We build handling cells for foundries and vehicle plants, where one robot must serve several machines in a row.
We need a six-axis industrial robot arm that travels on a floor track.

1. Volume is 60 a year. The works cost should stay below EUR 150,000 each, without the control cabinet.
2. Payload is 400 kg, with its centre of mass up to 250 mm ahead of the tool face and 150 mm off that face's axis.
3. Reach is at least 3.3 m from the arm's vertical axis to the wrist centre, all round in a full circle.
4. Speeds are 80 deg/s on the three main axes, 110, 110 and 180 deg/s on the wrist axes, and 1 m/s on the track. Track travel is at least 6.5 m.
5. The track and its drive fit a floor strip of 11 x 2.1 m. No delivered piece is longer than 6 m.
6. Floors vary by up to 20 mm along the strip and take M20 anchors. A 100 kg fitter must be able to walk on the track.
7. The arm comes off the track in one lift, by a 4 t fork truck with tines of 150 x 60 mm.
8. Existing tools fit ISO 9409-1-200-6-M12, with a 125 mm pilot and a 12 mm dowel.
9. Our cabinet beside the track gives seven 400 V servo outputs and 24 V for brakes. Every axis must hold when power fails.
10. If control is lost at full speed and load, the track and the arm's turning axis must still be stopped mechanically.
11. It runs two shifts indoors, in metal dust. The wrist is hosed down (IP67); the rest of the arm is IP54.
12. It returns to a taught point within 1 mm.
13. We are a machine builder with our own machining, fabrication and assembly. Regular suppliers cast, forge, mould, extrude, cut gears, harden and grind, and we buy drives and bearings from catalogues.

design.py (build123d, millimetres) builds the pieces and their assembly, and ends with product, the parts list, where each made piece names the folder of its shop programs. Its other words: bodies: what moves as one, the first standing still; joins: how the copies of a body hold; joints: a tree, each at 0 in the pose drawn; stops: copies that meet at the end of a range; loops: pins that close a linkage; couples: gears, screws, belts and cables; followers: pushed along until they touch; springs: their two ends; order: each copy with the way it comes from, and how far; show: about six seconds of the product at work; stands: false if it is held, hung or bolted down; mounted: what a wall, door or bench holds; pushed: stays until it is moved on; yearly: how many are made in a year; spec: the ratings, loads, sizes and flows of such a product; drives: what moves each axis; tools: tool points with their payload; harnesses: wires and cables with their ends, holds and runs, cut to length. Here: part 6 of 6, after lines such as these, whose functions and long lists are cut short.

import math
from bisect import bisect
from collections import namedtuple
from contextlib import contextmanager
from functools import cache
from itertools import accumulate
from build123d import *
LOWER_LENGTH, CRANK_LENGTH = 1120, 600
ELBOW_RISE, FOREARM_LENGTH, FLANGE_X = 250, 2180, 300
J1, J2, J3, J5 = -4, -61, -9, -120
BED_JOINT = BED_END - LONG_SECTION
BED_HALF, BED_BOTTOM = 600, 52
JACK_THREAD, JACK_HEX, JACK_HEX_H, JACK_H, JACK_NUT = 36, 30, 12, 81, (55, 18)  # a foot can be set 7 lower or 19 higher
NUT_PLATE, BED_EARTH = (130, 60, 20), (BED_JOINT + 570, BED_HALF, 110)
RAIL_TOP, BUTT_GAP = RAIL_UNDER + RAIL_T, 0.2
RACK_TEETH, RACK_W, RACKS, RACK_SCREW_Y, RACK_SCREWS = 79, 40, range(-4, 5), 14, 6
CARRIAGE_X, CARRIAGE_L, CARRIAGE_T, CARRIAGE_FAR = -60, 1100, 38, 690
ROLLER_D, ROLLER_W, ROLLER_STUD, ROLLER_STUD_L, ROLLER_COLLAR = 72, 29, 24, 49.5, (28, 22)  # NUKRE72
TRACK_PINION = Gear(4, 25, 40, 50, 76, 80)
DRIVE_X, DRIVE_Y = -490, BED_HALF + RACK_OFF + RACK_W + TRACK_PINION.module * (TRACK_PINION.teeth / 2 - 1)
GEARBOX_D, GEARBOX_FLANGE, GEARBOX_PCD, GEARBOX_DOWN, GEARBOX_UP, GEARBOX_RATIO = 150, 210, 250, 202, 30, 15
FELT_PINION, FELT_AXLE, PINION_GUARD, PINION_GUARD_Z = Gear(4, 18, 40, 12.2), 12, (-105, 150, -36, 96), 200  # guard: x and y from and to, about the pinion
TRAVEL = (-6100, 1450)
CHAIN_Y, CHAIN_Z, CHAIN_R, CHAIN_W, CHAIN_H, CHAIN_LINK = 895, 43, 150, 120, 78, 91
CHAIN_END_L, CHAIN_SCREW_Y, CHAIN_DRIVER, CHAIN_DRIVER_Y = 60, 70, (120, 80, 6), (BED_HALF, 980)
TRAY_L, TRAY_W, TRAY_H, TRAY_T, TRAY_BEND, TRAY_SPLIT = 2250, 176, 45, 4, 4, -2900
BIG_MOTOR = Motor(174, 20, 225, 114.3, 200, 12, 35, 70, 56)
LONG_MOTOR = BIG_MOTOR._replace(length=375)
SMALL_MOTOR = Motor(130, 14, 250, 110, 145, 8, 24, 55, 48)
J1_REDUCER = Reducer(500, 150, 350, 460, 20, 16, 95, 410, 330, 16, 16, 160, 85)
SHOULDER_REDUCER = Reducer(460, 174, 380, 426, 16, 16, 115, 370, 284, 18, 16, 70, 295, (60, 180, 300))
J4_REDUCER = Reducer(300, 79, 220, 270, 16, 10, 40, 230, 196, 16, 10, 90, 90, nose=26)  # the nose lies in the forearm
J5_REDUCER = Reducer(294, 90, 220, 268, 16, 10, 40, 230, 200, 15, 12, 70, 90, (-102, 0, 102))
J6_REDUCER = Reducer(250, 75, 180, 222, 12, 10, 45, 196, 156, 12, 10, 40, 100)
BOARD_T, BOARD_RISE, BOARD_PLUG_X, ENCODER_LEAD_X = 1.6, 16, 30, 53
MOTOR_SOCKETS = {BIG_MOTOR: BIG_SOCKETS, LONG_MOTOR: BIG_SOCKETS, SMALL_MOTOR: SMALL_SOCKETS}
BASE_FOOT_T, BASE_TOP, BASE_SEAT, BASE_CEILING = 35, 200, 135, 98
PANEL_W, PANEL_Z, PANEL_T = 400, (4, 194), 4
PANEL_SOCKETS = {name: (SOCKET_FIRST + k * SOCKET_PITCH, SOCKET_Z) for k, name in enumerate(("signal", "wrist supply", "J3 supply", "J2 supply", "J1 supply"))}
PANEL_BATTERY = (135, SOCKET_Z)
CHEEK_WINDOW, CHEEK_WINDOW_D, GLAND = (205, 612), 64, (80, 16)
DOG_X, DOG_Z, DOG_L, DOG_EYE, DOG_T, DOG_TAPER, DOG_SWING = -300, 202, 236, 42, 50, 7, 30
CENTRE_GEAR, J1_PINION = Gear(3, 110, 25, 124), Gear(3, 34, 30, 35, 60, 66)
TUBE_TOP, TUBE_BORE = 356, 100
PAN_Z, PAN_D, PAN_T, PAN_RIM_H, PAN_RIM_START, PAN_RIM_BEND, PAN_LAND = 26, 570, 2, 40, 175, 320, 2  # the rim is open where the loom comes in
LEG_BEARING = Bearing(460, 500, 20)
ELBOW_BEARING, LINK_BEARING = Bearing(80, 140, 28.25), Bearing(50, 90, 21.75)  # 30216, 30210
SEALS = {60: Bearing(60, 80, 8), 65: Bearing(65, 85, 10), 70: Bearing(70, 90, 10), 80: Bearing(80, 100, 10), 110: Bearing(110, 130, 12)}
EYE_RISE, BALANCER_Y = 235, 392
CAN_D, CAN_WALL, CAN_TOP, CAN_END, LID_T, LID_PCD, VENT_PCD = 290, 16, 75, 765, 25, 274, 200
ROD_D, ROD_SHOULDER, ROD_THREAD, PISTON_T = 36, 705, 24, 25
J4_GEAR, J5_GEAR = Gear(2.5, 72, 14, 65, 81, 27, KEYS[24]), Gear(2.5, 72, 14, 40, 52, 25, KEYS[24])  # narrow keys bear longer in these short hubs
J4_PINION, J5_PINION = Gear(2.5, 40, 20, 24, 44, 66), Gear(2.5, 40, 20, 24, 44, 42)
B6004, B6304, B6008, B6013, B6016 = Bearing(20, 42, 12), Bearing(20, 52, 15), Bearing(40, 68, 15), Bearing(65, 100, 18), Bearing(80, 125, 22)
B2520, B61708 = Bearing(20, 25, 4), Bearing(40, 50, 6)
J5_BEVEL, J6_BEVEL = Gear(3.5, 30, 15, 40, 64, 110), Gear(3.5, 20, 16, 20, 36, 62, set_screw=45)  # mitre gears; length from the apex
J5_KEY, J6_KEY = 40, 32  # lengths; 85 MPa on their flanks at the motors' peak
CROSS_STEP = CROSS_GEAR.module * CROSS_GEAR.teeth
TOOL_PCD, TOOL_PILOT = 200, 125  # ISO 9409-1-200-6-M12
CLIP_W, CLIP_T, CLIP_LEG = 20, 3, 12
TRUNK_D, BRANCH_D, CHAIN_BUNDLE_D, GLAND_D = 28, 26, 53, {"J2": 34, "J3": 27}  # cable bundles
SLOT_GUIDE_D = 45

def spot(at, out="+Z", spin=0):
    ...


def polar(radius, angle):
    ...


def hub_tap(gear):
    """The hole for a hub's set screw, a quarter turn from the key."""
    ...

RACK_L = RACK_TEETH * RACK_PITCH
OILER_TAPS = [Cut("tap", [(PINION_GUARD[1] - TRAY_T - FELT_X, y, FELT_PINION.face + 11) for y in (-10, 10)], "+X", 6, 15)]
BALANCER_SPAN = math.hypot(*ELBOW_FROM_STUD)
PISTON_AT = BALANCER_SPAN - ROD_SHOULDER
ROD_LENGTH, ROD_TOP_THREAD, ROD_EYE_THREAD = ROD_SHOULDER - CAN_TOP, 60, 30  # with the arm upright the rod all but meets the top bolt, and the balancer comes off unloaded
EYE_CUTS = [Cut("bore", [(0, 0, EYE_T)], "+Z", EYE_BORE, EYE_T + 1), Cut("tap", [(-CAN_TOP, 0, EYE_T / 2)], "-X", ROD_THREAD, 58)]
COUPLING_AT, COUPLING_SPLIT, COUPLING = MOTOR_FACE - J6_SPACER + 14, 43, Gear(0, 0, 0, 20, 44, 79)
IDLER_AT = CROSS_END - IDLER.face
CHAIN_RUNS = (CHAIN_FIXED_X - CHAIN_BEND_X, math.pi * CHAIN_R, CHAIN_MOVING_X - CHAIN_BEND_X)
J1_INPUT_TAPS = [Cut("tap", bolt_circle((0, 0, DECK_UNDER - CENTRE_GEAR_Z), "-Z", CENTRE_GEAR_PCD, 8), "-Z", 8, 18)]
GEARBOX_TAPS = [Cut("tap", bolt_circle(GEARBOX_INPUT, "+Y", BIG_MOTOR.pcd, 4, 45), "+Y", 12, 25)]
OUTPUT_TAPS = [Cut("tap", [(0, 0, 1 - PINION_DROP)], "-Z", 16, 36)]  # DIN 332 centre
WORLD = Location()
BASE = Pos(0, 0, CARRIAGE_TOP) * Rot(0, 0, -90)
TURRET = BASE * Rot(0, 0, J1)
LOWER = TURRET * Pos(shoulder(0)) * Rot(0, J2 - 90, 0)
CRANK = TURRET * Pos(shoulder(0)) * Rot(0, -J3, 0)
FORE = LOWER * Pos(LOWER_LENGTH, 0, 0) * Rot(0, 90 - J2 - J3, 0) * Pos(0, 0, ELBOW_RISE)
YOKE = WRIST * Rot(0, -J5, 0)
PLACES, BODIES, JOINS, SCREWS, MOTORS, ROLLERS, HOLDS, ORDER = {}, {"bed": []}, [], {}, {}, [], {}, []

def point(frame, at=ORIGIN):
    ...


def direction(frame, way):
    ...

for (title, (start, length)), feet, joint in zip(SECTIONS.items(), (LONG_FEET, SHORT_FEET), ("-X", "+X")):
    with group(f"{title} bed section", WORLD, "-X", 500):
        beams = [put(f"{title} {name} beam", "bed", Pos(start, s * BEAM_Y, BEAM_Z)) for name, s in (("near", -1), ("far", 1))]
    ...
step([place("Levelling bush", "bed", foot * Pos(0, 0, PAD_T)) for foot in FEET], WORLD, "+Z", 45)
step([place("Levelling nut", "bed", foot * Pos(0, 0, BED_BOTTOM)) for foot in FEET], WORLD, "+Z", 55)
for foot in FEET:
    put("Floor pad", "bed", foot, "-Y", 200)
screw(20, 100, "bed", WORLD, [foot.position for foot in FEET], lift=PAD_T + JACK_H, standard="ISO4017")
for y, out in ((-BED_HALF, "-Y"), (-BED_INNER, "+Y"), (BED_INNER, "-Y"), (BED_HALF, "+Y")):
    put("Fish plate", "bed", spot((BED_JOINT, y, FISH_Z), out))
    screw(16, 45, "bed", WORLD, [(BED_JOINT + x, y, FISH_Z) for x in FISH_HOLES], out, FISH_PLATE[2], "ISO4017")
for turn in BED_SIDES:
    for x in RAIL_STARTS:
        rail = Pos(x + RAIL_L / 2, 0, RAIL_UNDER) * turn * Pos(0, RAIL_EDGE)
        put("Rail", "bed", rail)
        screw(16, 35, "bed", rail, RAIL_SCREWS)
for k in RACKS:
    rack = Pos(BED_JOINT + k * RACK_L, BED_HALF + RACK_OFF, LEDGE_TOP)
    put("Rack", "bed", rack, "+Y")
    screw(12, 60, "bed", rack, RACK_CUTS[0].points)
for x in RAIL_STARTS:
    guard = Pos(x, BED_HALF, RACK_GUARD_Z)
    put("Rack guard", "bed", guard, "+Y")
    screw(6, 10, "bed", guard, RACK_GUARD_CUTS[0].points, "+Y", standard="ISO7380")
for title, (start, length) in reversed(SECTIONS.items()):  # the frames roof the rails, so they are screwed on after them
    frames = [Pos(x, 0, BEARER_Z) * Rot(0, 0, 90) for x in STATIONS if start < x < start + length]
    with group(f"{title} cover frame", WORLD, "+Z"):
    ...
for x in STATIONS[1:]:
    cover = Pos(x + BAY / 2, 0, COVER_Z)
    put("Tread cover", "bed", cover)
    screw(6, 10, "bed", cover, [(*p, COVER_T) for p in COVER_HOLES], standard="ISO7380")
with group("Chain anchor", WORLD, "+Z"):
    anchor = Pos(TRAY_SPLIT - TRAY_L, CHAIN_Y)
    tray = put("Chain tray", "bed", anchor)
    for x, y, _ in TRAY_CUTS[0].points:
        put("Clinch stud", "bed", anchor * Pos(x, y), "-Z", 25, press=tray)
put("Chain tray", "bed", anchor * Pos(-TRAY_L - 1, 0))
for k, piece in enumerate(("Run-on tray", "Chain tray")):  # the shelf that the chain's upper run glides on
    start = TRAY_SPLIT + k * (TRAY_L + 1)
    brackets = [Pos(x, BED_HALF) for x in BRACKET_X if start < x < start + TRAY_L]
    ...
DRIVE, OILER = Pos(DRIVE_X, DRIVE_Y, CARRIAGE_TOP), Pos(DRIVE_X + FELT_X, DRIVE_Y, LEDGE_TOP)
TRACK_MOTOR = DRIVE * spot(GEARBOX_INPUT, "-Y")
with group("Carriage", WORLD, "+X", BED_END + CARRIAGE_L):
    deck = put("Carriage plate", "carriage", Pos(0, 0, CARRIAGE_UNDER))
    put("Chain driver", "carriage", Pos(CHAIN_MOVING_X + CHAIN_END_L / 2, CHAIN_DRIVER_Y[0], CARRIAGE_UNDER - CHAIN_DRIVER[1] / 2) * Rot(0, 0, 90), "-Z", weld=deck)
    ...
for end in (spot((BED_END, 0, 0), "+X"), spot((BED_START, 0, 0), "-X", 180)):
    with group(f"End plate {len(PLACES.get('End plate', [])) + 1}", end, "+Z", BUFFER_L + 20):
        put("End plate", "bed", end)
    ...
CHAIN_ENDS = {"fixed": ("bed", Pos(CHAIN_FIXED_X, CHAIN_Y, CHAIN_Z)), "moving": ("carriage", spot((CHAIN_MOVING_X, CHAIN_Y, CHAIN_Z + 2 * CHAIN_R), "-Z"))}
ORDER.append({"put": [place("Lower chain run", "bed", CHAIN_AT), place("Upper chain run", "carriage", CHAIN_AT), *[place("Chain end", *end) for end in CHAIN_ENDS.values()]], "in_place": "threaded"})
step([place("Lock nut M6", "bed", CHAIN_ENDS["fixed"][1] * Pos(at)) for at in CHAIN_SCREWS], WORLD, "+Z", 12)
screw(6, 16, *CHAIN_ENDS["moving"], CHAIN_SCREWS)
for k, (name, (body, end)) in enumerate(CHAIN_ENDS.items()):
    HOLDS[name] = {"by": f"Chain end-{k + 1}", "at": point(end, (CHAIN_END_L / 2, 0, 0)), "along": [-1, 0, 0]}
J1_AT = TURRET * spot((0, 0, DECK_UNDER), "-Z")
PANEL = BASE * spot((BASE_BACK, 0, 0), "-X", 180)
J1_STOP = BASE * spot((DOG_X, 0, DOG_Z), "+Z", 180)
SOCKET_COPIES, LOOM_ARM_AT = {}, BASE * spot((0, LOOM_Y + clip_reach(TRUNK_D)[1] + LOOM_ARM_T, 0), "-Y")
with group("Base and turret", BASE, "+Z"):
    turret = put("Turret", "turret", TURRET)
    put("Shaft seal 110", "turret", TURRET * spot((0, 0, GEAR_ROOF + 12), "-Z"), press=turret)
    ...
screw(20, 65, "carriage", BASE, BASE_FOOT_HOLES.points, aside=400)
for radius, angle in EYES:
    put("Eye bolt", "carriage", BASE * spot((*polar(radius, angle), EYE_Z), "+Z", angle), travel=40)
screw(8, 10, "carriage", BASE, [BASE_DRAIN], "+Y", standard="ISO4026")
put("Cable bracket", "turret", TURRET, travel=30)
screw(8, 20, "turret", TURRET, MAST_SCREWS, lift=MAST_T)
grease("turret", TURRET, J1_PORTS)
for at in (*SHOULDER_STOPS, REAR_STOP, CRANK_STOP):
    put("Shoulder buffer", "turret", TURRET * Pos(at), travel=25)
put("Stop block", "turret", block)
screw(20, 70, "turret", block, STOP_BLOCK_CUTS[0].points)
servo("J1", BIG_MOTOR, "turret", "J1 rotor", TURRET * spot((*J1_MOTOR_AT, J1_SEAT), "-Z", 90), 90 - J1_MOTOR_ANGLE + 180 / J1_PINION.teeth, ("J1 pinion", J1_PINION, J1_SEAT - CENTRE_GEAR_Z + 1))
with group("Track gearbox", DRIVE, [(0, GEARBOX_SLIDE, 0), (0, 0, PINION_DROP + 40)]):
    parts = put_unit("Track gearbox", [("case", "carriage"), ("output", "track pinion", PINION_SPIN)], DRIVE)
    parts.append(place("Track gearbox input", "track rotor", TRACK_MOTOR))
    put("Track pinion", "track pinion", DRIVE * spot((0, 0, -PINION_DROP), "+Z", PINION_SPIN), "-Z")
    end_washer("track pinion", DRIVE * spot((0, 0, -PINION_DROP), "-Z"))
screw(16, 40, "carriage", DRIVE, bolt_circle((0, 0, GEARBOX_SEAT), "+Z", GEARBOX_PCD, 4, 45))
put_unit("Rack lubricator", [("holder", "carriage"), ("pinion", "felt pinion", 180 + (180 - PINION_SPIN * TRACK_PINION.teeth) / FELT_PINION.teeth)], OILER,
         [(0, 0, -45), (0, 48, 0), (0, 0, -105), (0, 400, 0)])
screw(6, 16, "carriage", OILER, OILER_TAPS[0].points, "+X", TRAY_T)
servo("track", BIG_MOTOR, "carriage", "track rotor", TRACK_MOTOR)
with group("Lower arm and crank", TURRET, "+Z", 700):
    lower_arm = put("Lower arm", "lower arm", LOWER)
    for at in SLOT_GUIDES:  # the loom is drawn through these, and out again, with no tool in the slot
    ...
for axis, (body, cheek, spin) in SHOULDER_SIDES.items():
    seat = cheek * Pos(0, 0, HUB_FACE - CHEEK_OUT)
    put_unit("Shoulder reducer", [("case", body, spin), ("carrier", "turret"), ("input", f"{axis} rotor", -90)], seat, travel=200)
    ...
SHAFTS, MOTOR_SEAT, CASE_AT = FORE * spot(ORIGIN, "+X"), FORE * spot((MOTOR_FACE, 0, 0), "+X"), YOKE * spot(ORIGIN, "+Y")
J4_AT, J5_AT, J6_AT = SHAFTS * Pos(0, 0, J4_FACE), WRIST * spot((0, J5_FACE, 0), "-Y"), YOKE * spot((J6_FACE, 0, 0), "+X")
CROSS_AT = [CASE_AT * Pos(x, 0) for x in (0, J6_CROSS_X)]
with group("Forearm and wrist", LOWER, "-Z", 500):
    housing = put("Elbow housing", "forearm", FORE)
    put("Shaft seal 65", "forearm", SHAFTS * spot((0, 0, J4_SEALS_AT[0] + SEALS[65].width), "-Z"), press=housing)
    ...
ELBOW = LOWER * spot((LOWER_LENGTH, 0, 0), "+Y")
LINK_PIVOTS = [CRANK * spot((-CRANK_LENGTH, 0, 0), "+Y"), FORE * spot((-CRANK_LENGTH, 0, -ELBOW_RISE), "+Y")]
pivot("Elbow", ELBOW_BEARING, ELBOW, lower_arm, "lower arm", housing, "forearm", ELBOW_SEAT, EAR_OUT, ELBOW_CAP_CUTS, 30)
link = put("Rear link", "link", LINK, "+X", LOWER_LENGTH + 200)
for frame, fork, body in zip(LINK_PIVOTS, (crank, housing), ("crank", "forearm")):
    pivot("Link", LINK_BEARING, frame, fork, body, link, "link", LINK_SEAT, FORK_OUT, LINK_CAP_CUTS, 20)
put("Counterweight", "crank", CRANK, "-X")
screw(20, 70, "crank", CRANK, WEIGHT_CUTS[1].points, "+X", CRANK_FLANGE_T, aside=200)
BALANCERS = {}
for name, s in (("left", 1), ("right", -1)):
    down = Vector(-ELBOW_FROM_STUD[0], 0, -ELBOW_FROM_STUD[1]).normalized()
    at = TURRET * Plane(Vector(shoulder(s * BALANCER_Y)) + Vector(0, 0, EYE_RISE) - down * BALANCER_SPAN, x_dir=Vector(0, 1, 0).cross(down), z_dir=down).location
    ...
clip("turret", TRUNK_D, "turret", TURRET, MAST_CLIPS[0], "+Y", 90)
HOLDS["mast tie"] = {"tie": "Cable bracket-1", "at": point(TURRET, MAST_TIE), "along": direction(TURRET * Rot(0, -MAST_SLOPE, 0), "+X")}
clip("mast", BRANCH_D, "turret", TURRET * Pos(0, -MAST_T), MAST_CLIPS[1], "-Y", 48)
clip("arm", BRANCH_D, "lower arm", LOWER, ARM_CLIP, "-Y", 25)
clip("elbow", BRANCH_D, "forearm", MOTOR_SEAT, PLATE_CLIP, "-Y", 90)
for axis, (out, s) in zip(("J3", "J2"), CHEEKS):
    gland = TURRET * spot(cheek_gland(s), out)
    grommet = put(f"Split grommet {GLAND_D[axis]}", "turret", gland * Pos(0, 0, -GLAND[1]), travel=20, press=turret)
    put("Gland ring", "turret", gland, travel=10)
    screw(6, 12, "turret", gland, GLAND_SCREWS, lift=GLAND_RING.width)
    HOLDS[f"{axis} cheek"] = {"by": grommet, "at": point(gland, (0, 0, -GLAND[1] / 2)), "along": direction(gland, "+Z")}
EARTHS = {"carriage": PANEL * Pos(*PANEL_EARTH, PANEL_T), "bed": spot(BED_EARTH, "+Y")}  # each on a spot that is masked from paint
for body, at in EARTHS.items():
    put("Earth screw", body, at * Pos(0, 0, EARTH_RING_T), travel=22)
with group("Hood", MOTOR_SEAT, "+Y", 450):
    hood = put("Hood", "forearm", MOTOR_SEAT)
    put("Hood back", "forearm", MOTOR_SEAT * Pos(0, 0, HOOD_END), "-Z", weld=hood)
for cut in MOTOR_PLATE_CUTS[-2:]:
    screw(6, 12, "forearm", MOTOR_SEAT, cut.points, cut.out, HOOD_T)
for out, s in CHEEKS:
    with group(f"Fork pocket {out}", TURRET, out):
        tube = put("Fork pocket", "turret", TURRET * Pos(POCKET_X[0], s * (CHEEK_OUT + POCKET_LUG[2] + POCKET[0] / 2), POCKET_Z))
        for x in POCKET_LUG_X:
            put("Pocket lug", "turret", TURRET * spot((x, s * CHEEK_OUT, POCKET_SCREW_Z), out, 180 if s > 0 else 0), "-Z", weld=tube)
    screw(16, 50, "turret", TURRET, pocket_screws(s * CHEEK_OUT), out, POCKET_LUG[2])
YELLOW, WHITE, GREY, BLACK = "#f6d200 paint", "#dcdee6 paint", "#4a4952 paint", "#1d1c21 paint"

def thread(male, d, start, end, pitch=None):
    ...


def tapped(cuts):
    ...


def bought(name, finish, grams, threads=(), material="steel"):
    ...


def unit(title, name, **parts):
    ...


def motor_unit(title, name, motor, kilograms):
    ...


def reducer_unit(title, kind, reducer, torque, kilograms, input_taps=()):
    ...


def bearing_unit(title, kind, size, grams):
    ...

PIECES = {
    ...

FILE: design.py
    **motor_unit("Large motor", "AC servo motor 174 frame, 400 V, 25 A and 40 Nm at stall, 100 Nm at peak, 4000 rpm, with 24 V spring brake and IP67 sockets", BIG_MOTOR, (21, 8, 5)),
    **motor_unit("Long motor", "AC servo motor 174 frame, 400 V, 33 A and 53 Nm at stall, 130 Nm at peak, 4000 rpm, with 24 V spring brake and IP67 sockets", LONG_MOTOR, (31, 12, 5)),
    **motor_unit("Small motor", "AC servo motor 130 frame, 400 V, 11 A and 22 Nm at stall, 55 Nm at peak, 3000 rpm, with 24 V spring brake and IP67 sockets", SMALL_MOTOR, (11, 4, 2)),

    **reducer_unit("J1 reducer", "hollow cycloidal", J1_REDUCER, 8800, (65, 100, 12), J1_INPUT_TAPS),
    **reducer_unit("Shoulder reducer", "cycloidal", SHOULDER_REDUCER, 12500, (60, 105, 5)),
    **reducer_unit("J4 reducer", "hollow cycloidal", J4_REDUCER, 2800, (18, 20, 2)),
    **reducer_unit("J5 reducer", "cycloidal", J5_REDUCER, 2800, (14, 20, 2)),
    **reducer_unit("J6 reducer", "cycloidal", J6_REDUCER, 1750, (9, 13, 1)),
    **unit("Track gearbox", f"right-angle planetary gearbox {GEARBOX_D}, {GEARBOX_RATIO}:1, 700 Nm, 1100 Nm at peak", case=(BLACK, 27000, tapped(GEARBOX_TAPS)), output=("steel", 8000, tapped(OUTPUT_TAPS)), input=("steel", 2000)),
    **unit("Track roller", "stud type track roller NUKRE72, sealed, with eccentric collar and hexagon socket",
           stud=("steel", 480, thread(True, ROLLER_STUD, 25 - ROLLER_STUD_L, -ROLLER_STUD_L, 1.5)), ring=("ground steel", 570, (), "bearing steel 100Cr6")),
    **bearing_unit("Leg bearing", "sealed four-point thin section bearing", LEG_BEARING, 3800),
    **bearing_unit("Elbow bearing", "tapered roller bearing 30216 P5", ELBOW_BEARING, 1600),
    **bearing_unit("Link bearing", "tapered roller bearing 30210 P5", LINK_BEARING, 540),
    **bearing_unit("Bearing 6016", "ball bearing 6016-2RS", B6016, 860),
    **bearing_unit("Bearing 6013", "ball bearing 6013-2RS", B6013, 440),
    **bearing_unit("Bearing 6304", "ball bearing 6304-2RS", B6304, 145),
    **bearing_unit("Bearing 61708", "thin section ball bearing 61708-2RS", B61708, 23),
    **bearing_unit("Bearing 2520", "extra thin ball bearing ET2520ZZ", B2520, 4),
    "J5 steady sleeve": bought("NBR sleeve 50 x 0.6, 6 wide", "black rubber", 0.7, (), "rubber NBR"), "J6 steady sleeve": bought("NBR sleeve 25 x 1.1, 4 wide", "black rubber", 0.5, (), "rubber NBR"),
    **bearing_unit("Bearing 6008", "ball bearing 6008-2RS", B6008, 190),
    **bearing_unit("Bearing 6004", "ball bearing 6004-2RS", B6004, 70),
    "Needle bearing": bought("needle roller bearing NK 20/20, 20 x 28 x 20", "ground steel", 34),
    "Thrust bearing": bought("needle thrust cage AXK 2035 between two AS 2035 washers", "ground steel", 20),
    "Shaft collar": bought("hardened spacer ring 20 x 26 x 4", "ground steel", 7), "Shim ring": bought("shim ring 20 x 28 x 2, steel, DIN 988", "steel", 5),
    "Elbow lock nut": bought("bearing lock nut KMK16, M80x2, with locking insert", "steel", 320, thread(False, 80, 0, 16)),
    "Link lock nut": bought("bearing lock nut KMK10, M50x1.5, with locking insert", "steel", 160, thread(False, 50, 0, 13)),
    "Eye bush": bought("wrapped composite bush 50 x 55 x 40", "bronze", 125),
    "Rod bush": bought("wrapped composite bush 36 x 40 x 30", "bronze", 55),
    "Rod wiper": bought("rod wiper seal 36 x 52 x 7, nbr", "black rubber", 14, (), "rubber NBR"),
    **{f"Shaft seal {d}": bought(f"rotary shaft seal {d} x {outer} x {w}, type A, nbr", "black rubber", d / 2, (), "rubber NBR") for d, outer, w in SEALS.values()},
    **{f"Key {w}x{h}x{length}": bought(f"parallel key DIN 6885 A {w} x {h} x {length}", "steel", grams) for w, h, length, grams in ((6, 6, J6_KEY, 9), (8, 7, 25, 10), (12, 6, J5_KEY, 21), (18, 7, 40, 36))},
    "Large mitre gear": bought("mitre gear, module 3.5, 30 teeth, case-hardened, bore 40 with 12 keyway", "steel", 1450, tapped([hub_tap(J5_BEVEL)])),
    "Small mitre gear": bought("mitre gear, module 3.5, 20 teeth, case-hardened, bore 20 with 6 keyway", "steel", 400, tapped([hub_tap(J6_BEVEL)])),
    "Shaft coupling": bought("keyed sleeve coupling 24 / 20, sliding on the 24", "blackened steel", 620, tapped([hub_tap(COUPLING)])),
    "Levelling bush": bought("hollow levelling screw M36x1.5", "blackened steel", 360, thread(True, JACK_THREAD, 0, JACK_H - JACK_HEX_H)),
    "Levelling nut": bought("thin hexagon nut M36x1.5, DIN 936", "blackened steel", 220, thread(False, JACK_THREAD, 0, JACK_NUT[1])),
    "Track buffer": bought("cellular polyurethane buffer 125 x 125, 2.8 kJ, M12 stud", "black rubber", 1100, thread(True, 12, 0, -22), "foam"),
    "Shoulder buffer": bought("polyurethane stop buffer 60 x 30, 95 Shore A, M10 stud", "black rubber", 150, thread(True, 10, 0, -20), "TPU"),
    "Link buffer": bought("polyurethane stop buffer 80 x 80, 95 Shore A, M12 stud", "black rubber", 580, thread(True, 12, 0, -22), "TPU"),
    **unit("Rack lubricator", "felt lubricating pinion, module 4, 18 teeth, on its holder with a 60 cm3 automatic oil cartridge",
           holder=("aluminium", 420, tapped(OILER_TAPS), "aluminium"), pinion=("grey felt", 70, (), "felt")),
    "Eye bolt": bought("eye bolt DIN580 M24, 1800 kg, steel C15E, zinc-plated", "zinc steel", 809, thread(True, 24, 0, -36)),
    "Grease nipple": bought("straight grease nipple M6", "zinc steel", 3, thread(True, 6, 0, -5.5)),
    **{f"P-clip {d}": bought(f"P-clip {d} mm, band {CLIP_W} wide, rubber-lined steel, M6", "zinc steel", d) for d in (TRUNK_D, BRANCH_D)},
    f"Cable guide {SLOT_GUIDE_D}": bought(f"smooth polyamide cable guide loop {SLOT_GUIDE_D} mm, M6", "black plastic", 11, (), "PA6"),
    **{f"Split grommet {d}": bought(f"split strain-relief grommet for bore {GLAND[0]}, bundle {d}", YELLOW, 85, (), "rubber NBR") for d in GLAND_D.values()},
    "Power socket": bought("heavy-duty modular bulkhead socket, size 16 B, with coding pins, 690 V, four places: two modules of 2 x 70 A, one for the brake, one blank", "aluminium", 260, (), "aluminium"),
    "Bulkhead socket": bought("heavy-duty bulkhead socket, size 16 B, with coding pins, 40 crimp contacts, 500 V 16 A", "aluminium", 220, (), "aluminium"),
    "Battery box": bought("panel battery box with 3 x C alkaline cells, 4.5 V, and a 1 A fuse", "black plastic", 310, (), "ABS"),
    **{name: bought("energy chain 56 x 96, R150, with end brackets", "black plastic", grams, (), "PA6-GF30") for name, grams in (("Lower chain run", 3900), ("Upper chain run", 11100), ("Chain end", 350))}}
PIECES["Balancer rod"]["threads"] = thread(True, ROD_THREAD, ROD_LENGTH + 6, ROD_LENGTH + ROD_EYE_THREAD) + thread(True, ROD_THREAD, -6, -ROD_TOP_THREAD)
PIECES["Balancer eye"]["threads"] = tapped(EYE_CUTS[1:])
PIECES["J5 reducer case"]["finish"] = YELLOW


def hinge(name, on, frame, way="+Z", moves=None, **more):
    return {"name": name, "type": "hinge", "on": on, "moves": moves or name, "at": point(frame), "axis": direction(frame, way), **more}


def geared(follows, drive, ratio, follower, driver, **more):
    return {"follows": follows, "drive": drive, "ratio": ratio, "between": [follower, driver], **more}


# The ranges of J2 and J3 depend on each other: the controller keeps the angle between the two arms, 90 + J2 + J3, within 20 to 160 degrees,
# and the wrist off floor and track. No one J2 frees all of J3; "after" names one that frees the most
JOINTS = [
    {"name": "track", "type": "slide", "on": "bed", "moves": "carriage", "at": [CARRIAGE_X, 0, RAIL_TOP], "axis": [1, 0, 0], "range": TRAVEL},
    hinge("J1", "carriage", TURRET * Pos(0, 0, BASE_TOP), moves="turret", range=[-185 - J1, 185 - J1]),
    hinge("J2", "turret", LOWER, "+Y", "lower arm", range=[-64 - J2, 90 - J2]),
    hinge("J3", "turret", CRANK, "-Y", "crank", range=[-130 - J3, 30 - J3], after={"J2": 52 - J2}),
    hinge("elbow", "lower arm", ELBOW, moves="forearm"),
    hinge("link", "crank", LINK_PIVOTS[0]),
    hinge("J4", "forearm", J4_AT, moves="wrist", range=[-360, 360]),
    hinge("J5", "wrist", J5_AT, moves="yoke", range=[-125 - J5, 125 - J5]),
    hinge("J6", "yoke", J6_AT, moves="flange", range=[-360, 360]),
    hinge("track pinion", "carriage", DRIVE), hinge("track rotor", "carriage", TRACK_MOTOR), hinge("felt pinion", "carriage", OILER),
    *[hinge(name, "carriage", at) for name, at, _, _ in ROLLERS],
    hinge("stop dog", "carriage", J1_STOP * Pos(0, 0, DOG_T / 2), range=[-DOG_SWING, DOG_SWING], holds_by="load"),
    hinge("J1 centre gear", "turret", J1_AT, "-Z"), hinge("J1 rotor", "turret", MOTORS["J1"]["at"], "-Z"),
    hinge("J2 rotor", "turret", MOTORS["J2"]["at"]), hinge("J3 rotor", "turret", MOTORS["J3"]["at"]),
    hinge("J4 shaft", "forearm", MOTOR_SEAT), hinge("J5 shaft", "forearm", MOTOR_SEAT), hinge("J6 shaft", "forearm", MOTOR_SEAT),
    hinge("J4 rotor", "forearm", MOTORS["J4"]["at"]), hinge("J5 rotor", "forearm", MOTORS["J5"]["at"]),
    hinge("J5 input", "wrist", J5_AT), hinge("J6 input", "yoke", J6_AT),
    hinge("cross shaft 1", "yoke", CROSS_AT[0]), hinge("cross shaft 2", "yoke", CROSS_AT[1]), hinge("idler", "yoke", CASE_AT * Pos(CROSS_STEP, 0, IDLER_AT)),
    *[hinge(f"{name} can", "forearm", at, "+Y") for name, (at, _) in BALANCERS.items()],
    *[{**hinge(f"{name} rod", f"{name} can", at * Pos(0, 0, CAN_END)), "type": "slide",
       "range": [LOWER_LENGTH - EYE_RISE - BALANCER_SPAN - 1, math.hypot(LOWER_LENGTH, EYE_RISE) - BALANCER_SPAN + 1]} for name, (at, _) in BALANCERS.items()]]
PINION_MM = math.radians(TRACK_PINION.module * TRACK_PINION.teeth / 2)  # a degree
J1_SPUR, WRIST_SPUR = CENTRE_GEAR.teeth / J1_PINION.teeth, J4_GEAR.teeth / J4_PINION.teeth
# The pinion runs on eight of the nine racks. The J5 shaft also turns with J4, and the J6 shaft with J4 and J5. A couple names one of each
COUPLES = [
    geared("track pinion", "track", -1 / PINION_MM, "Track pinion-1", f"Rack-{int((DRIVE_X - BED_JOINT) // RACK_L) - RACKS[0] + 1}"),
    geared("track rotor", "track pinion", GEARBOX_RATIO, "Track gearbox input-1", "Track gearbox output-1", unit=True),
    geared("felt pinion", "track pinion", -TRACK_PINION.teeth / FELT_PINION.teeth, "Rack lubricator pinion-1", "Track pinion-1"),
    *[{"follows": name, "drive": "track", "between": [tyre, rail], "friction": True} for name, _, tyre, rail in ROLLERS],
    geared("J1 centre gear", "J1", J1_REDUCER.ratio, "J1 reducer input-1", "J1 reducer carrier-1", unit=True),
    geared("J1 rotor", "J1 centre gear", -J1_SPUR, "J1 pinion-1", "Centre gear-1"),
    geared("J2 rotor", "J2", -SHOULDER_REDUCER.ratio, "Shoulder reducer input-1", "Shoulder reducer case-1", unit=True),
    geared("J3 rotor", "J3", -SHOULDER_REDUCER.ratio, "Shoulder reducer input-2", "Shoulder reducer case-2", unit=True),
    geared("J4 shaft", "J4", J4_REDUCER.ratio, "J4 reducer input-1", "J4 reducer carrier-1", unit=True),
    geared("J4 rotor", "J4 shaft", -WRIST_SPUR, "J4 pinion-1", "J4 gear-1"),
    geared("J5 input", "J5", J5_REDUCER.ratio, "J5 reducer input-1", "J5 reducer case-1", unit=True),
    geared("J5 shaft", "J5 input", 1, "Large mitre gear-1", "Large mitre gear-2"),
    geared("J5 rotor", "J5 shaft", -WRIST_SPUR, "J5 pinion-1", "J5 gear-1"),
    geared("J6 input", "J6", J6_REDUCER.ratio, "J6 reducer input-1", "J6 reducer carrier-1", unit=True),
    geared("cross shaft 2", "J6 input", -1, "Small mitre gear-4", "Small mitre gear-2"),
    geared("idler", "cross shaft 2", -1, "Idler gear-1", "Cross gear-2"),
    geared("cross shaft 1", "idler", -1, "Cross gear-1", "Idler gear-1"),
    geared("J6 shaft", "cross shaft 1", 1, "Small mitre gear-1", "Small mitre gear-3")]
# Rated and peak at the joint: 40 and 100 Nm from a large motor, 53 and 130 from the long one, 22 and 55 from a small one, through the gearing at 80 %.
RATINGS = {"track": (9600, 20000, 1000), "J1": (8800, 22000, 80), "J2": (9400, 23600, 80), "J3": (12500, 30000, 80), "J4": (2800, 7000, 110), "J5": (2800, 7000, 110), "J6": (1750, 4300, 180)}
COUPLED = {"J5": {"with": "J4"}, "J6": {"with": "J5"}}  # the J6 motor turns with J4 as well

# ---------------------------------------------------------------- wiring
# The controller stands in its own cabinet, where the cables from the chain's fixed end go on to. It holds
#   the mains breaker, and the earth bar with a wire each to base and bed; the rails, on bare seats, bond the two bed sections;
#   seven servo amplifiers, 400 V three-phase: U, V, W and earth to each motor, on screened cables; 25 A on track, J1 and J2, 33 A on J3, 11 A on J4 to J6;
#   seven brake outputs, 24 V 1.2 A, on a pair inside the motor's cable, so that every plug has one jacket in its gland and one core in each contact;
#   seven RS-485 encoder inputs, each with 5 V 0.1 A, on screened cables;
#   the two-channel stop circuit, which drops the amplifiers' contactors and the 24 V, so that every spring brake closes.
# The 4.5 V battery box in the base keeps the arm's turn counters alive; the track's counter has its battery in the cabinet.
ARM_AXES = ("J1", "J2", "J3", "J4", "J5", "J6")
POWER_SOCKETS = {**{f"{axis} supply": (axis,) for axis in ARM_AXES[:3]}, "wrist supply": ARM_AXES[3:]}
MOTOR_CORES = {1: ("U", "brown"), 2: ("V", "black"), 3: ("W", "grey"), 4: ("PE", "green-yellow")}
BRAKE_CORES = {5: ("brake+", "red"), 6: ("brake-", "blue")}
DATA_CORES = {1: ("A", "white"), 2: ("B", "brown")}
SUPPLY_CORES = {3: ("+5V", "red"), 4: ("GND", "black")}
BATTERY_CORES = {5: ("VBAT", "orange"), 6: ("GND", "blue")}
ENCODER_CORES = DATA_CORES | SUPPLY_CORES | BATTERY_CORES
MOTOR_AMPS = {SMALL_MOTOR: 11, BIG_MOTOR: 25, LONG_MOTOR: 33}
BRAKE_MM2, DATA_MM2, SUPPLY_MM2 = 0.75, 0.14, 0.25
ARM_CABLES = {SMALL_MOTOR: (2.5, 10.1), BIG_MOTOR: (10, 17.1), LONG_MOTOR: (16, 20.8)}  # mm2 of a phase, diameter
CHAIN_CABLES = {**ARM_CABLES, SMALL_MOTOR: (4, 19.4)}  # the three small motors share one
MODULE_GRID, INSERT_GRID = (2, 4, 15, 14.65), (4, 10, 6.5, 6.5)  # a size 16 B socket's contacts: columns, rows, and their pitches


def cores(axis, table, mm2, place=0):
    """Each axis has six pins of a socket; place: which six, at the cable's last end."""
    amps = MOTOR_AMPS[MOTORS[axis]["size"]] if table is MOTOR_CORES else 1.2 if table is BRAKE_CORES else 0.1
    mark = "M" if table in (MOTOR_CORES, BRAKE_CORES) else "E"
    return [[f"{axis} {net}", f"{axis}{mark}{pin}", str(6 * place + pin), f"{colour} {mm2} mm2", 0 if net == "PE" else amps] for pin, (net, colour) in table.items()]


def power_cores(axis, sizes, place=0):
    return cores(axis, MOTOR_CORES, sizes[MOTORS[axis]["size"]][0], place) + cores(axis, BRAKE_CORES, BRAKE_MM2, place)


def cable(kind, d, start, end, wires):
    return {"kind": kind, "d": d, "from": start, "to": end, "cores": wires}


def power_cable(kind, sizes, axes, start, end):
    """A hybrid servo cable: phases, earth and brake pair."""
    mm2, d = sizes[MOTORS[axes[0]]["size"]]
    return cable(f"{4 * len(axes)}x{mm2}+{2 * len(axes)}x{BRAKE_MM2} screened {kind} cable", d, start, end, [core for k, axis in enumerate(axes) for core in power_cores(axis, sizes, k)])


def loose(start, end, wires):
    """A robot cable's cores, where they go on without its jacket."""
    return [[net, f"{start}.{first}", f"{end}.{last}", f"{size} PTFE flex {colour}", amps] for net, first, last, core, amps in wires for colour, size in [core.split(" ", 1)]]


def motor_ends(axis, power_exit=None, encoder_exit=None):
    """A plug with an exit is angled."""
    motor, ends = MOTORS[axis]["size"], {}
    for (name, (angle, back, d, height)), pins, way in zip(MOTOR_SOCKETS[motor].items(), (6, 8), (power_exit, encoder_exit)):
        at = MOTORS[axis]["at"] * Rot(0, 0, angle)
        ends[f"{axis} {name}"] = {"on": MOTORS[axis]["stator"], "by": f"M{d} {pins}", "at": point(at, (motor.square / 2 + height, 0, back - motor.length)), "out": direction(at, "+X"),
                                  "row": direction(at, "+Z" if way in ("+Y", "-Y") else "+Y"), "keyed": "label and length", "fitted_in_place": True, **({"exit": direction(at, way)} if way else {})}
    return ends


def on_panel(at, z):
    return {"at": point(PANEL, (*at, z)), "out": direction(PANEL, "+Z" if z > 0 else "-Z"), "row": direction(PANEL, "+Y")}


def socket_back(name):
    (x, y), axes = PANEL_SOCKETS[name], POWER_SOCKETS.get(name, ARM_AXES)
    columns, rows, dx, dy = MODULE_GRID if len(axes) == 1 else INSERT_GRID
    pins = [(x + dx * (n % columns - (columns - 1) / 2), y + dy * (n // columns - (rows - 1) / 2), PANEL_T - 8) for n in range(6 * len(axes))]
    return {"on": SOCKET_COPIES[name], "by": "lead", **on_panel((x, y), PANEL_T - 8), "pins": {str(n + 1): point(PANEL, at) for n, at in enumerate(pins)}}


def earth_end(copy, body, way):
    return {"on": f"Earth screw-{copy}", "by": "ring M8", "at": point(EARTHS[body]), "out": direction(EARTHS[body], way), "row": direction(EARTHS[body], "+Z")}


def run(start, length, end, *ways, **more):
    """ways: a frame and the points in it where the fitter leads the run."""
    return {"via": [start, length, *(point(frame, p) for frame, *points in ways for p in points), end], **more}


def encoder_lead(axis):
    """Under the cap, from the motor's sealed socket to the board."""
    back = MOTORS[axis]["at"] * spot((0, 0, -MOTORS[axis]["size"].length), "-Z")
    return {"name": f"{axis} encoder lead", "after": MOTORS[axis]["board"],
            "ends": {"socket": {"on": MOTORS[axis]["stator"], "by": "lead", "pitch": 1.25, "at": point(back, (ENCODER_LEAD_X, 0, 0)), "out": direction(back, "+Z"), "row": direction(back, "+Y")},
                     "board": {"board": MOTORS[axis]["board"], "ref": "J1", "out": direction(back, "+Z")}},
            "runs": [run("socket", 62, "board", (back, (ENCODER_LEAD_X, 0, 25), ((ENCODER_LEAD_X + BOARD_PLUG_X) / 2, 0, 36)))],
            "wires": [[net, f"socket.{pin}", f"board.{pin}", f"AWG28 PTFE {colour}", 0.1] for pin, (net, colour) in ENCODER_CORES.items()]}


# J1 only bends the loom: the spiral in the base winds onto the drum and off it, and from the drum's clip upward the loom turns with the turret.
# The drum is too small for a jacket. So the jackets end on the turret, and the fine-stranded 600 V cores go on loose and greased through liner and spiral.
# Tinned copper braid under the braided sleeve carries their screens on, and each data pair keeps its own.
SPIRAL = [(*polar(218 - 4.5 * k, 110 - 45 * k), PAN_Z + TRUNK_D / 2 + 4) for k in range(16)]  # clockwise from above
STRANDS = {"mast": ARM_AXES[3:], "J2 cheek": ARM_AXES[:2], "J3 cheek": ARM_AXES[2:3]}
JACKET_PAST = 45  # each jacket goes so far past its clamp
JACKET_ENDS = {axis: f"{hold} jackets" for hold, axes in STRANDS.items() for axis in axes}
PANEL_LEADS = {"signal": 170, "wrist supply": 160, "J3 supply": 175, "J2 supply": 205, "J1 supply": 255}
LEADS = {"J1": (520, 260), "J2": (500, 600), "J3": (490, 560), "J4": (260, 235), "J5": (510, 485), "J6": (415, 490)}  # power, encoder
ARM_HARNESS = {
    "name": "Arm", "after": SOCKET_COPIES["battery"],  # it is wired and clamped to the panel on the bench, laid in the open base, and drawn up through the arm before its motor plugs go on
    "ends": {**{name: socket_back(name) for name in PANEL_SOCKETS},
             "battery": {"on": SOCKET_COPIES["battery"], "by": "lead", "pitch": 2, **on_panel(PANEL_BATTERY, PANEL_T - 8)},
             **{f"{name} jackets": {"by": "strip", "body": "turret", "at": point(WORLD, Vector(HOLDS[name]["at"]) - Vector(HOLDS[name]["along"]) * JACKET_PAST), "along": HOLDS[name]["along"]} for name in STRANDS},
             **motor_ends("J1", None, "+Y"), **{name: end for axis in ARM_AXES[1:] for name, end in motor_ends(axis, "+Z", "+Z").items()}},
    "holds": {name: hold for name, hold in HOLDS.items() if name not in CHAIN_ENDS},
    "runs": [*[run(name, length, "base", cover="braid") for name, length in PANEL_LEADS.items()], run("battery", 415, "signal", (BASE, (-420, 0, 148)), cover="sleeve"),
             run("base", 2620, "drum", (BASE, *SPIRAL), cover="braid"),
             run("drum", 155, "liner", (TURRET, (72, 116, 47)), cover="braid"), run("liner", 505, "turret", (TURRET, (20, 5, 56), (-12, -10, 120), (0, 0, TUBE_TOP)), cover="braid"),
             run("turret", 200, "mast tie", (TURRET, (25, -12, 512), (100, -34, 522)), cover="braid"), run("mast tie", 123, "mast jackets", cover="braid"),
             *[run("turret", 378, f"{axis} cheek jackets", (TURRET, (15, s * 28, 522), (160, s * 140, 585)), cover="braid") for axis, s in (("J2", -1), ("J3", 1))],
             *[run(f"{name} jackets", JACKET_PAST, name, cover="shrink") for name in STRANDS],
             run("mast", 1235, "arm", (TURRET, (300, -40, 815), (362, -37, 915)),
                 (LOWER, (88, -37, -41), (166, -37, -85), (240, -42, -125), (400, -60, -140), (560, -150, -114), (680, -215, -130)), cover="spiral"),
             run("arm", 745, "elbow", (LOWER, (980, -226, 30), (1130, -232, 95)), cover="spiral"),
             *[run({"J1": "J2 cheek", "J2": "J2 cheek", "J3": "J3 cheek"}.get(axis, "elbow"), length, f"{axis} {plug}") for axis in ARM_AXES for plug, length in zip(("power", "encoder"), LEADS[axis])]],
    "wires": [*[[f"{axis} {net}", f"battery.{2 * k + pin - 4}", f"signal.{6 * k + pin}", f"AWG24 flex {colour}", 0.01] for k, axis in enumerate(ARM_AXES) for pin, (net, colour) in BATTERY_CORES.items()],
              *[wire for name, axes in POWER_SOCKETS.items() for k, axis in enumerate(axes) for wire in loose(JACKET_ENDS[axis], name, power_cores(axis, ARM_CABLES, k))],
              *[wire for k, axis in enumerate(ARM_AXES) for wire in loose(JACKET_ENDS[axis], "signal", cores(axis, SUPPLY_CORES | BATTERY_CORES, SUPPLY_MM2, k))]],
    "cables": [lead for k, axis in enumerate(ARM_AXES) for lead in (
        power_cable("robot", ARM_CABLES, [axis], JACKET_ENDS[axis], f"{axis} power"),
        cable(f"4x{SUPPLY_MM2}+2x{DATA_MM2} screened robot cable", 6.1, JACKET_ENDS[axis], f"{axis} encoder", cores(axis, DATA_CORES, DATA_MM2) + cores(axis, SUPPLY_CORES | BATTERY_CORES, SUPPLY_MM2)),
        cable(f"2x{DATA_MM2} screened robot cable", 4, JACKET_ENDS[axis], "signal", cores(axis, DATA_CORES, DATA_MM2, k)))]}
for name, spec in (*ARM_HARNESS["ends"].items(), *ARM_HARNESS["holds"].items()):
    if name not in SOCKET_COPIES:
        spec["after"] = spec["by"] if name in HOLDS and "by" in spec else HOLDS["turret"]["by"]

# From the chain's moving end to each hood: length, and the points that it is led through.
HOOD_LEADS = {"J1 supply": (615, (-100, 900, 385), (-65, 815, 535)), "J2 supply": (660, (-70, 910, 380), (-15, 825, 530)), "J3 supply": (690, (-60, 910, 375), (30, 830, 530)),
              "wrist supply": (710, (-60, 905, 375), (80, 820, 530)), "signal": (735, (-80, 900, 390), (135, 810, 545))}
TRACK_HARNESS = {
    "name": "Track",
    "ends": {"cabinet": {"by": "open", "at": [TRAY_SPLIT + 300, CHAIN_Y + 600, 28], "out": [0, -1, 0]},
             **{name: {"on": SOCKET_COPIES[name], "keyed": "coding pins", "fitted_in_place": True, **on_panel(at, PANEL_T + 28),
                       **({"by": "heavy-duty 6", "amps": 70, "mm2": 16} if SOCKET_COPIES[name].startswith("Power") else {"by": "heavy-duty 40", "amps": 16, "mm2": 4})} for name, at in PANEL_SOCKETS.items()},
             "base earth": earth_end(1, "carriage", "+X"), **motor_ends("track", None, "+Y")},
    "holds": {name: HOLDS[name] for name in CHAIN_ENDS},
    "runs": [run("cabinet", 1070, "fixed", (WORLD, (TRAY_SPLIT + 220, CHAIN_Y + 100, 30), (TRAY_SPLIT, CHAIN_Y, 35)), cover="ties"),
             run("fixed", round(sum(CHAIN_RUNS)) + CHAIN_END_L, "moving", chain=True),
             *[run("moving", length, name, (WORLD, *way)) for name, (length, *way) in HOOD_LEADS.items()],
             run("moving", 480, "track power", (WORLD, (-120, 960, 445))), run("moving", 460, "track encoder", (WORLD, (-180, 915, 380), (-215, 985, 420), (-340, 1025, 422))),
             run("moving", 695, "base earth", (WORLD, (-130, 890, 430), (-160, 780, 550), (-250, 570, 560)))],
    "wires": [["PE", "cabinet.PE", "base earth.1", "16 mm2 flex green-yellow"]],
    "cables": [*[power_cable("chain", CHAIN_CABLES, axes, "cabinet", name) for name, axes in {**POWER_SOCKETS, "track power": ("track",)}.items()],
               cable("24x0.5 screened chain cable", 13, "cabinet", "signal", [core for k, axis in enumerate(ARM_AXES) for core in cores(axis, DATA_CORES | SUPPLY_CORES, 0.5, k)]),
               cable(f"6x{SUPPLY_MM2} screened chain cable", 6.1, "cabinet", "track encoder", cores("track", ENCODER_CORES, SUPPLY_MM2))]}

BED_EARTH_LEAD = {
    "name": "Bed earth",
    "ends": {"earth bar": {"by": "open", "at": [BED_EARTH[0], CHAIN_Y + 200, 4], "out": [0, -1, 0]}, "bed earth": earth_end(2, "bed", "+Y")},
    "runs": [run("earth bar", 565, "bed earth", (WORLD, (BED_EARTH[0], BED_HALF + 80, 6)))],
    "wires": [["PE", "earth bar.1", "bed earth.1", "16 mm2 flex green-yellow"]]}
HARNESSES = [ARM_HARNESS, TRACK_HARNESS, BED_EARTH_LEAD, *map(encoder_lead, MOTORS)]

ARM_KG, TRACK_KG = 3150, 4100

product = {
    "name": "Six-axis 400 kg industrial robot on a floor track",
    "yearly": 60,
    "pieces": PIECES,
    "bodies": BODIES,
    "joins": JOINS,  # "glue" is retaining compound; pins are shrunk in; screws have threadlocker, and the flanges of greased rooms sealant
    "joints": JOINTS,
    "couples": COUPLES,
    "stops": [{"joint": "stop dog", "at": s * DOG_SWING, "between": ["Stop dog-1", "Base-1"]} for s in (1, -1)],
    "followers": [{"joint": "stop dog", "between": ["Stop dog-1", "Stop block-1"], "pushed": True}],
    "loops": [{"between": ["link", "forearm"], "at": point(LINK_PIVOTS[1]), "axis": direction(FORE, "+Y")},
              *[{"between": [f"{name} rod", "turret"], "at": point(at, (0, 0, BALANCER_SPAN)), "axis": direction(at, "+Y")} for name, (at, _) in BALANCERS.items()]],
    "springs": [{"copy": spring, "from": [f"{name} can", point(at, (0, 0, CAN_END - LID_T))], "to": [f"{name} rod", point(at, (0, 0, PISTON_AT))]} for name, (at, spring) in BALANCERS.items()],
    "drives": [{"joint": axis, "by": [MOTORS[axis]["stator"], MOTORS[axis]["rotor"]], "rated": rated, "peak": peak, "speed": speed, "brake": True, **COUPLED.get(axis, {})}
               for axis, (rated, peak, speed) in RATINGS.items()],
    "tools": [{"on": "Tool flange-1", "at": point(YOKE, (FLANGE_X, 0, 0)), "payload_kg": 400}],
    "harnesses": HARNESSES,
    "order": ORDER,
    "show": [{"move": {"J2": 70, "J3": 5, "J5": 35}, "seconds": 1.5},
             {"move": {"J1": 35, "J2": 100, "J3": -15, "J5": 54, "J6": 90}, "seconds": 1},
             {"move": {"J1": -30, "J2": 55, "J3": 20, "J4": 90, "J5": 135, "track": -900}, "seconds": 1.6},
             {"move": {"J1": -130, "J2": 90, "J3": -10, "J4": 0, "J5": 49, "J6": -90, "track": -2200}, "seconds": 1.6},
             {"move": {"J1": 0, "J2": 0, "J3": 0, "J5": 0, "J6": 0, "track": 0}, "seconds": 2.4}],
    "stands": False,
    # It works inside a fence. The pads' anchors and the clamps of the two lower trays belong to the floor
    "mounted": [copy for copy in BODIES["bed"] if copy.startswith("Floor pad")] + ["Chain tray-1", "Chain tray-2"],
    "spec": {"grams": 1000 * (ARM_KG + TRACK_KG), "volts": 400, "mates": [["Tool flange-1", f"PCD {TOOL_PCD}"]]},
}
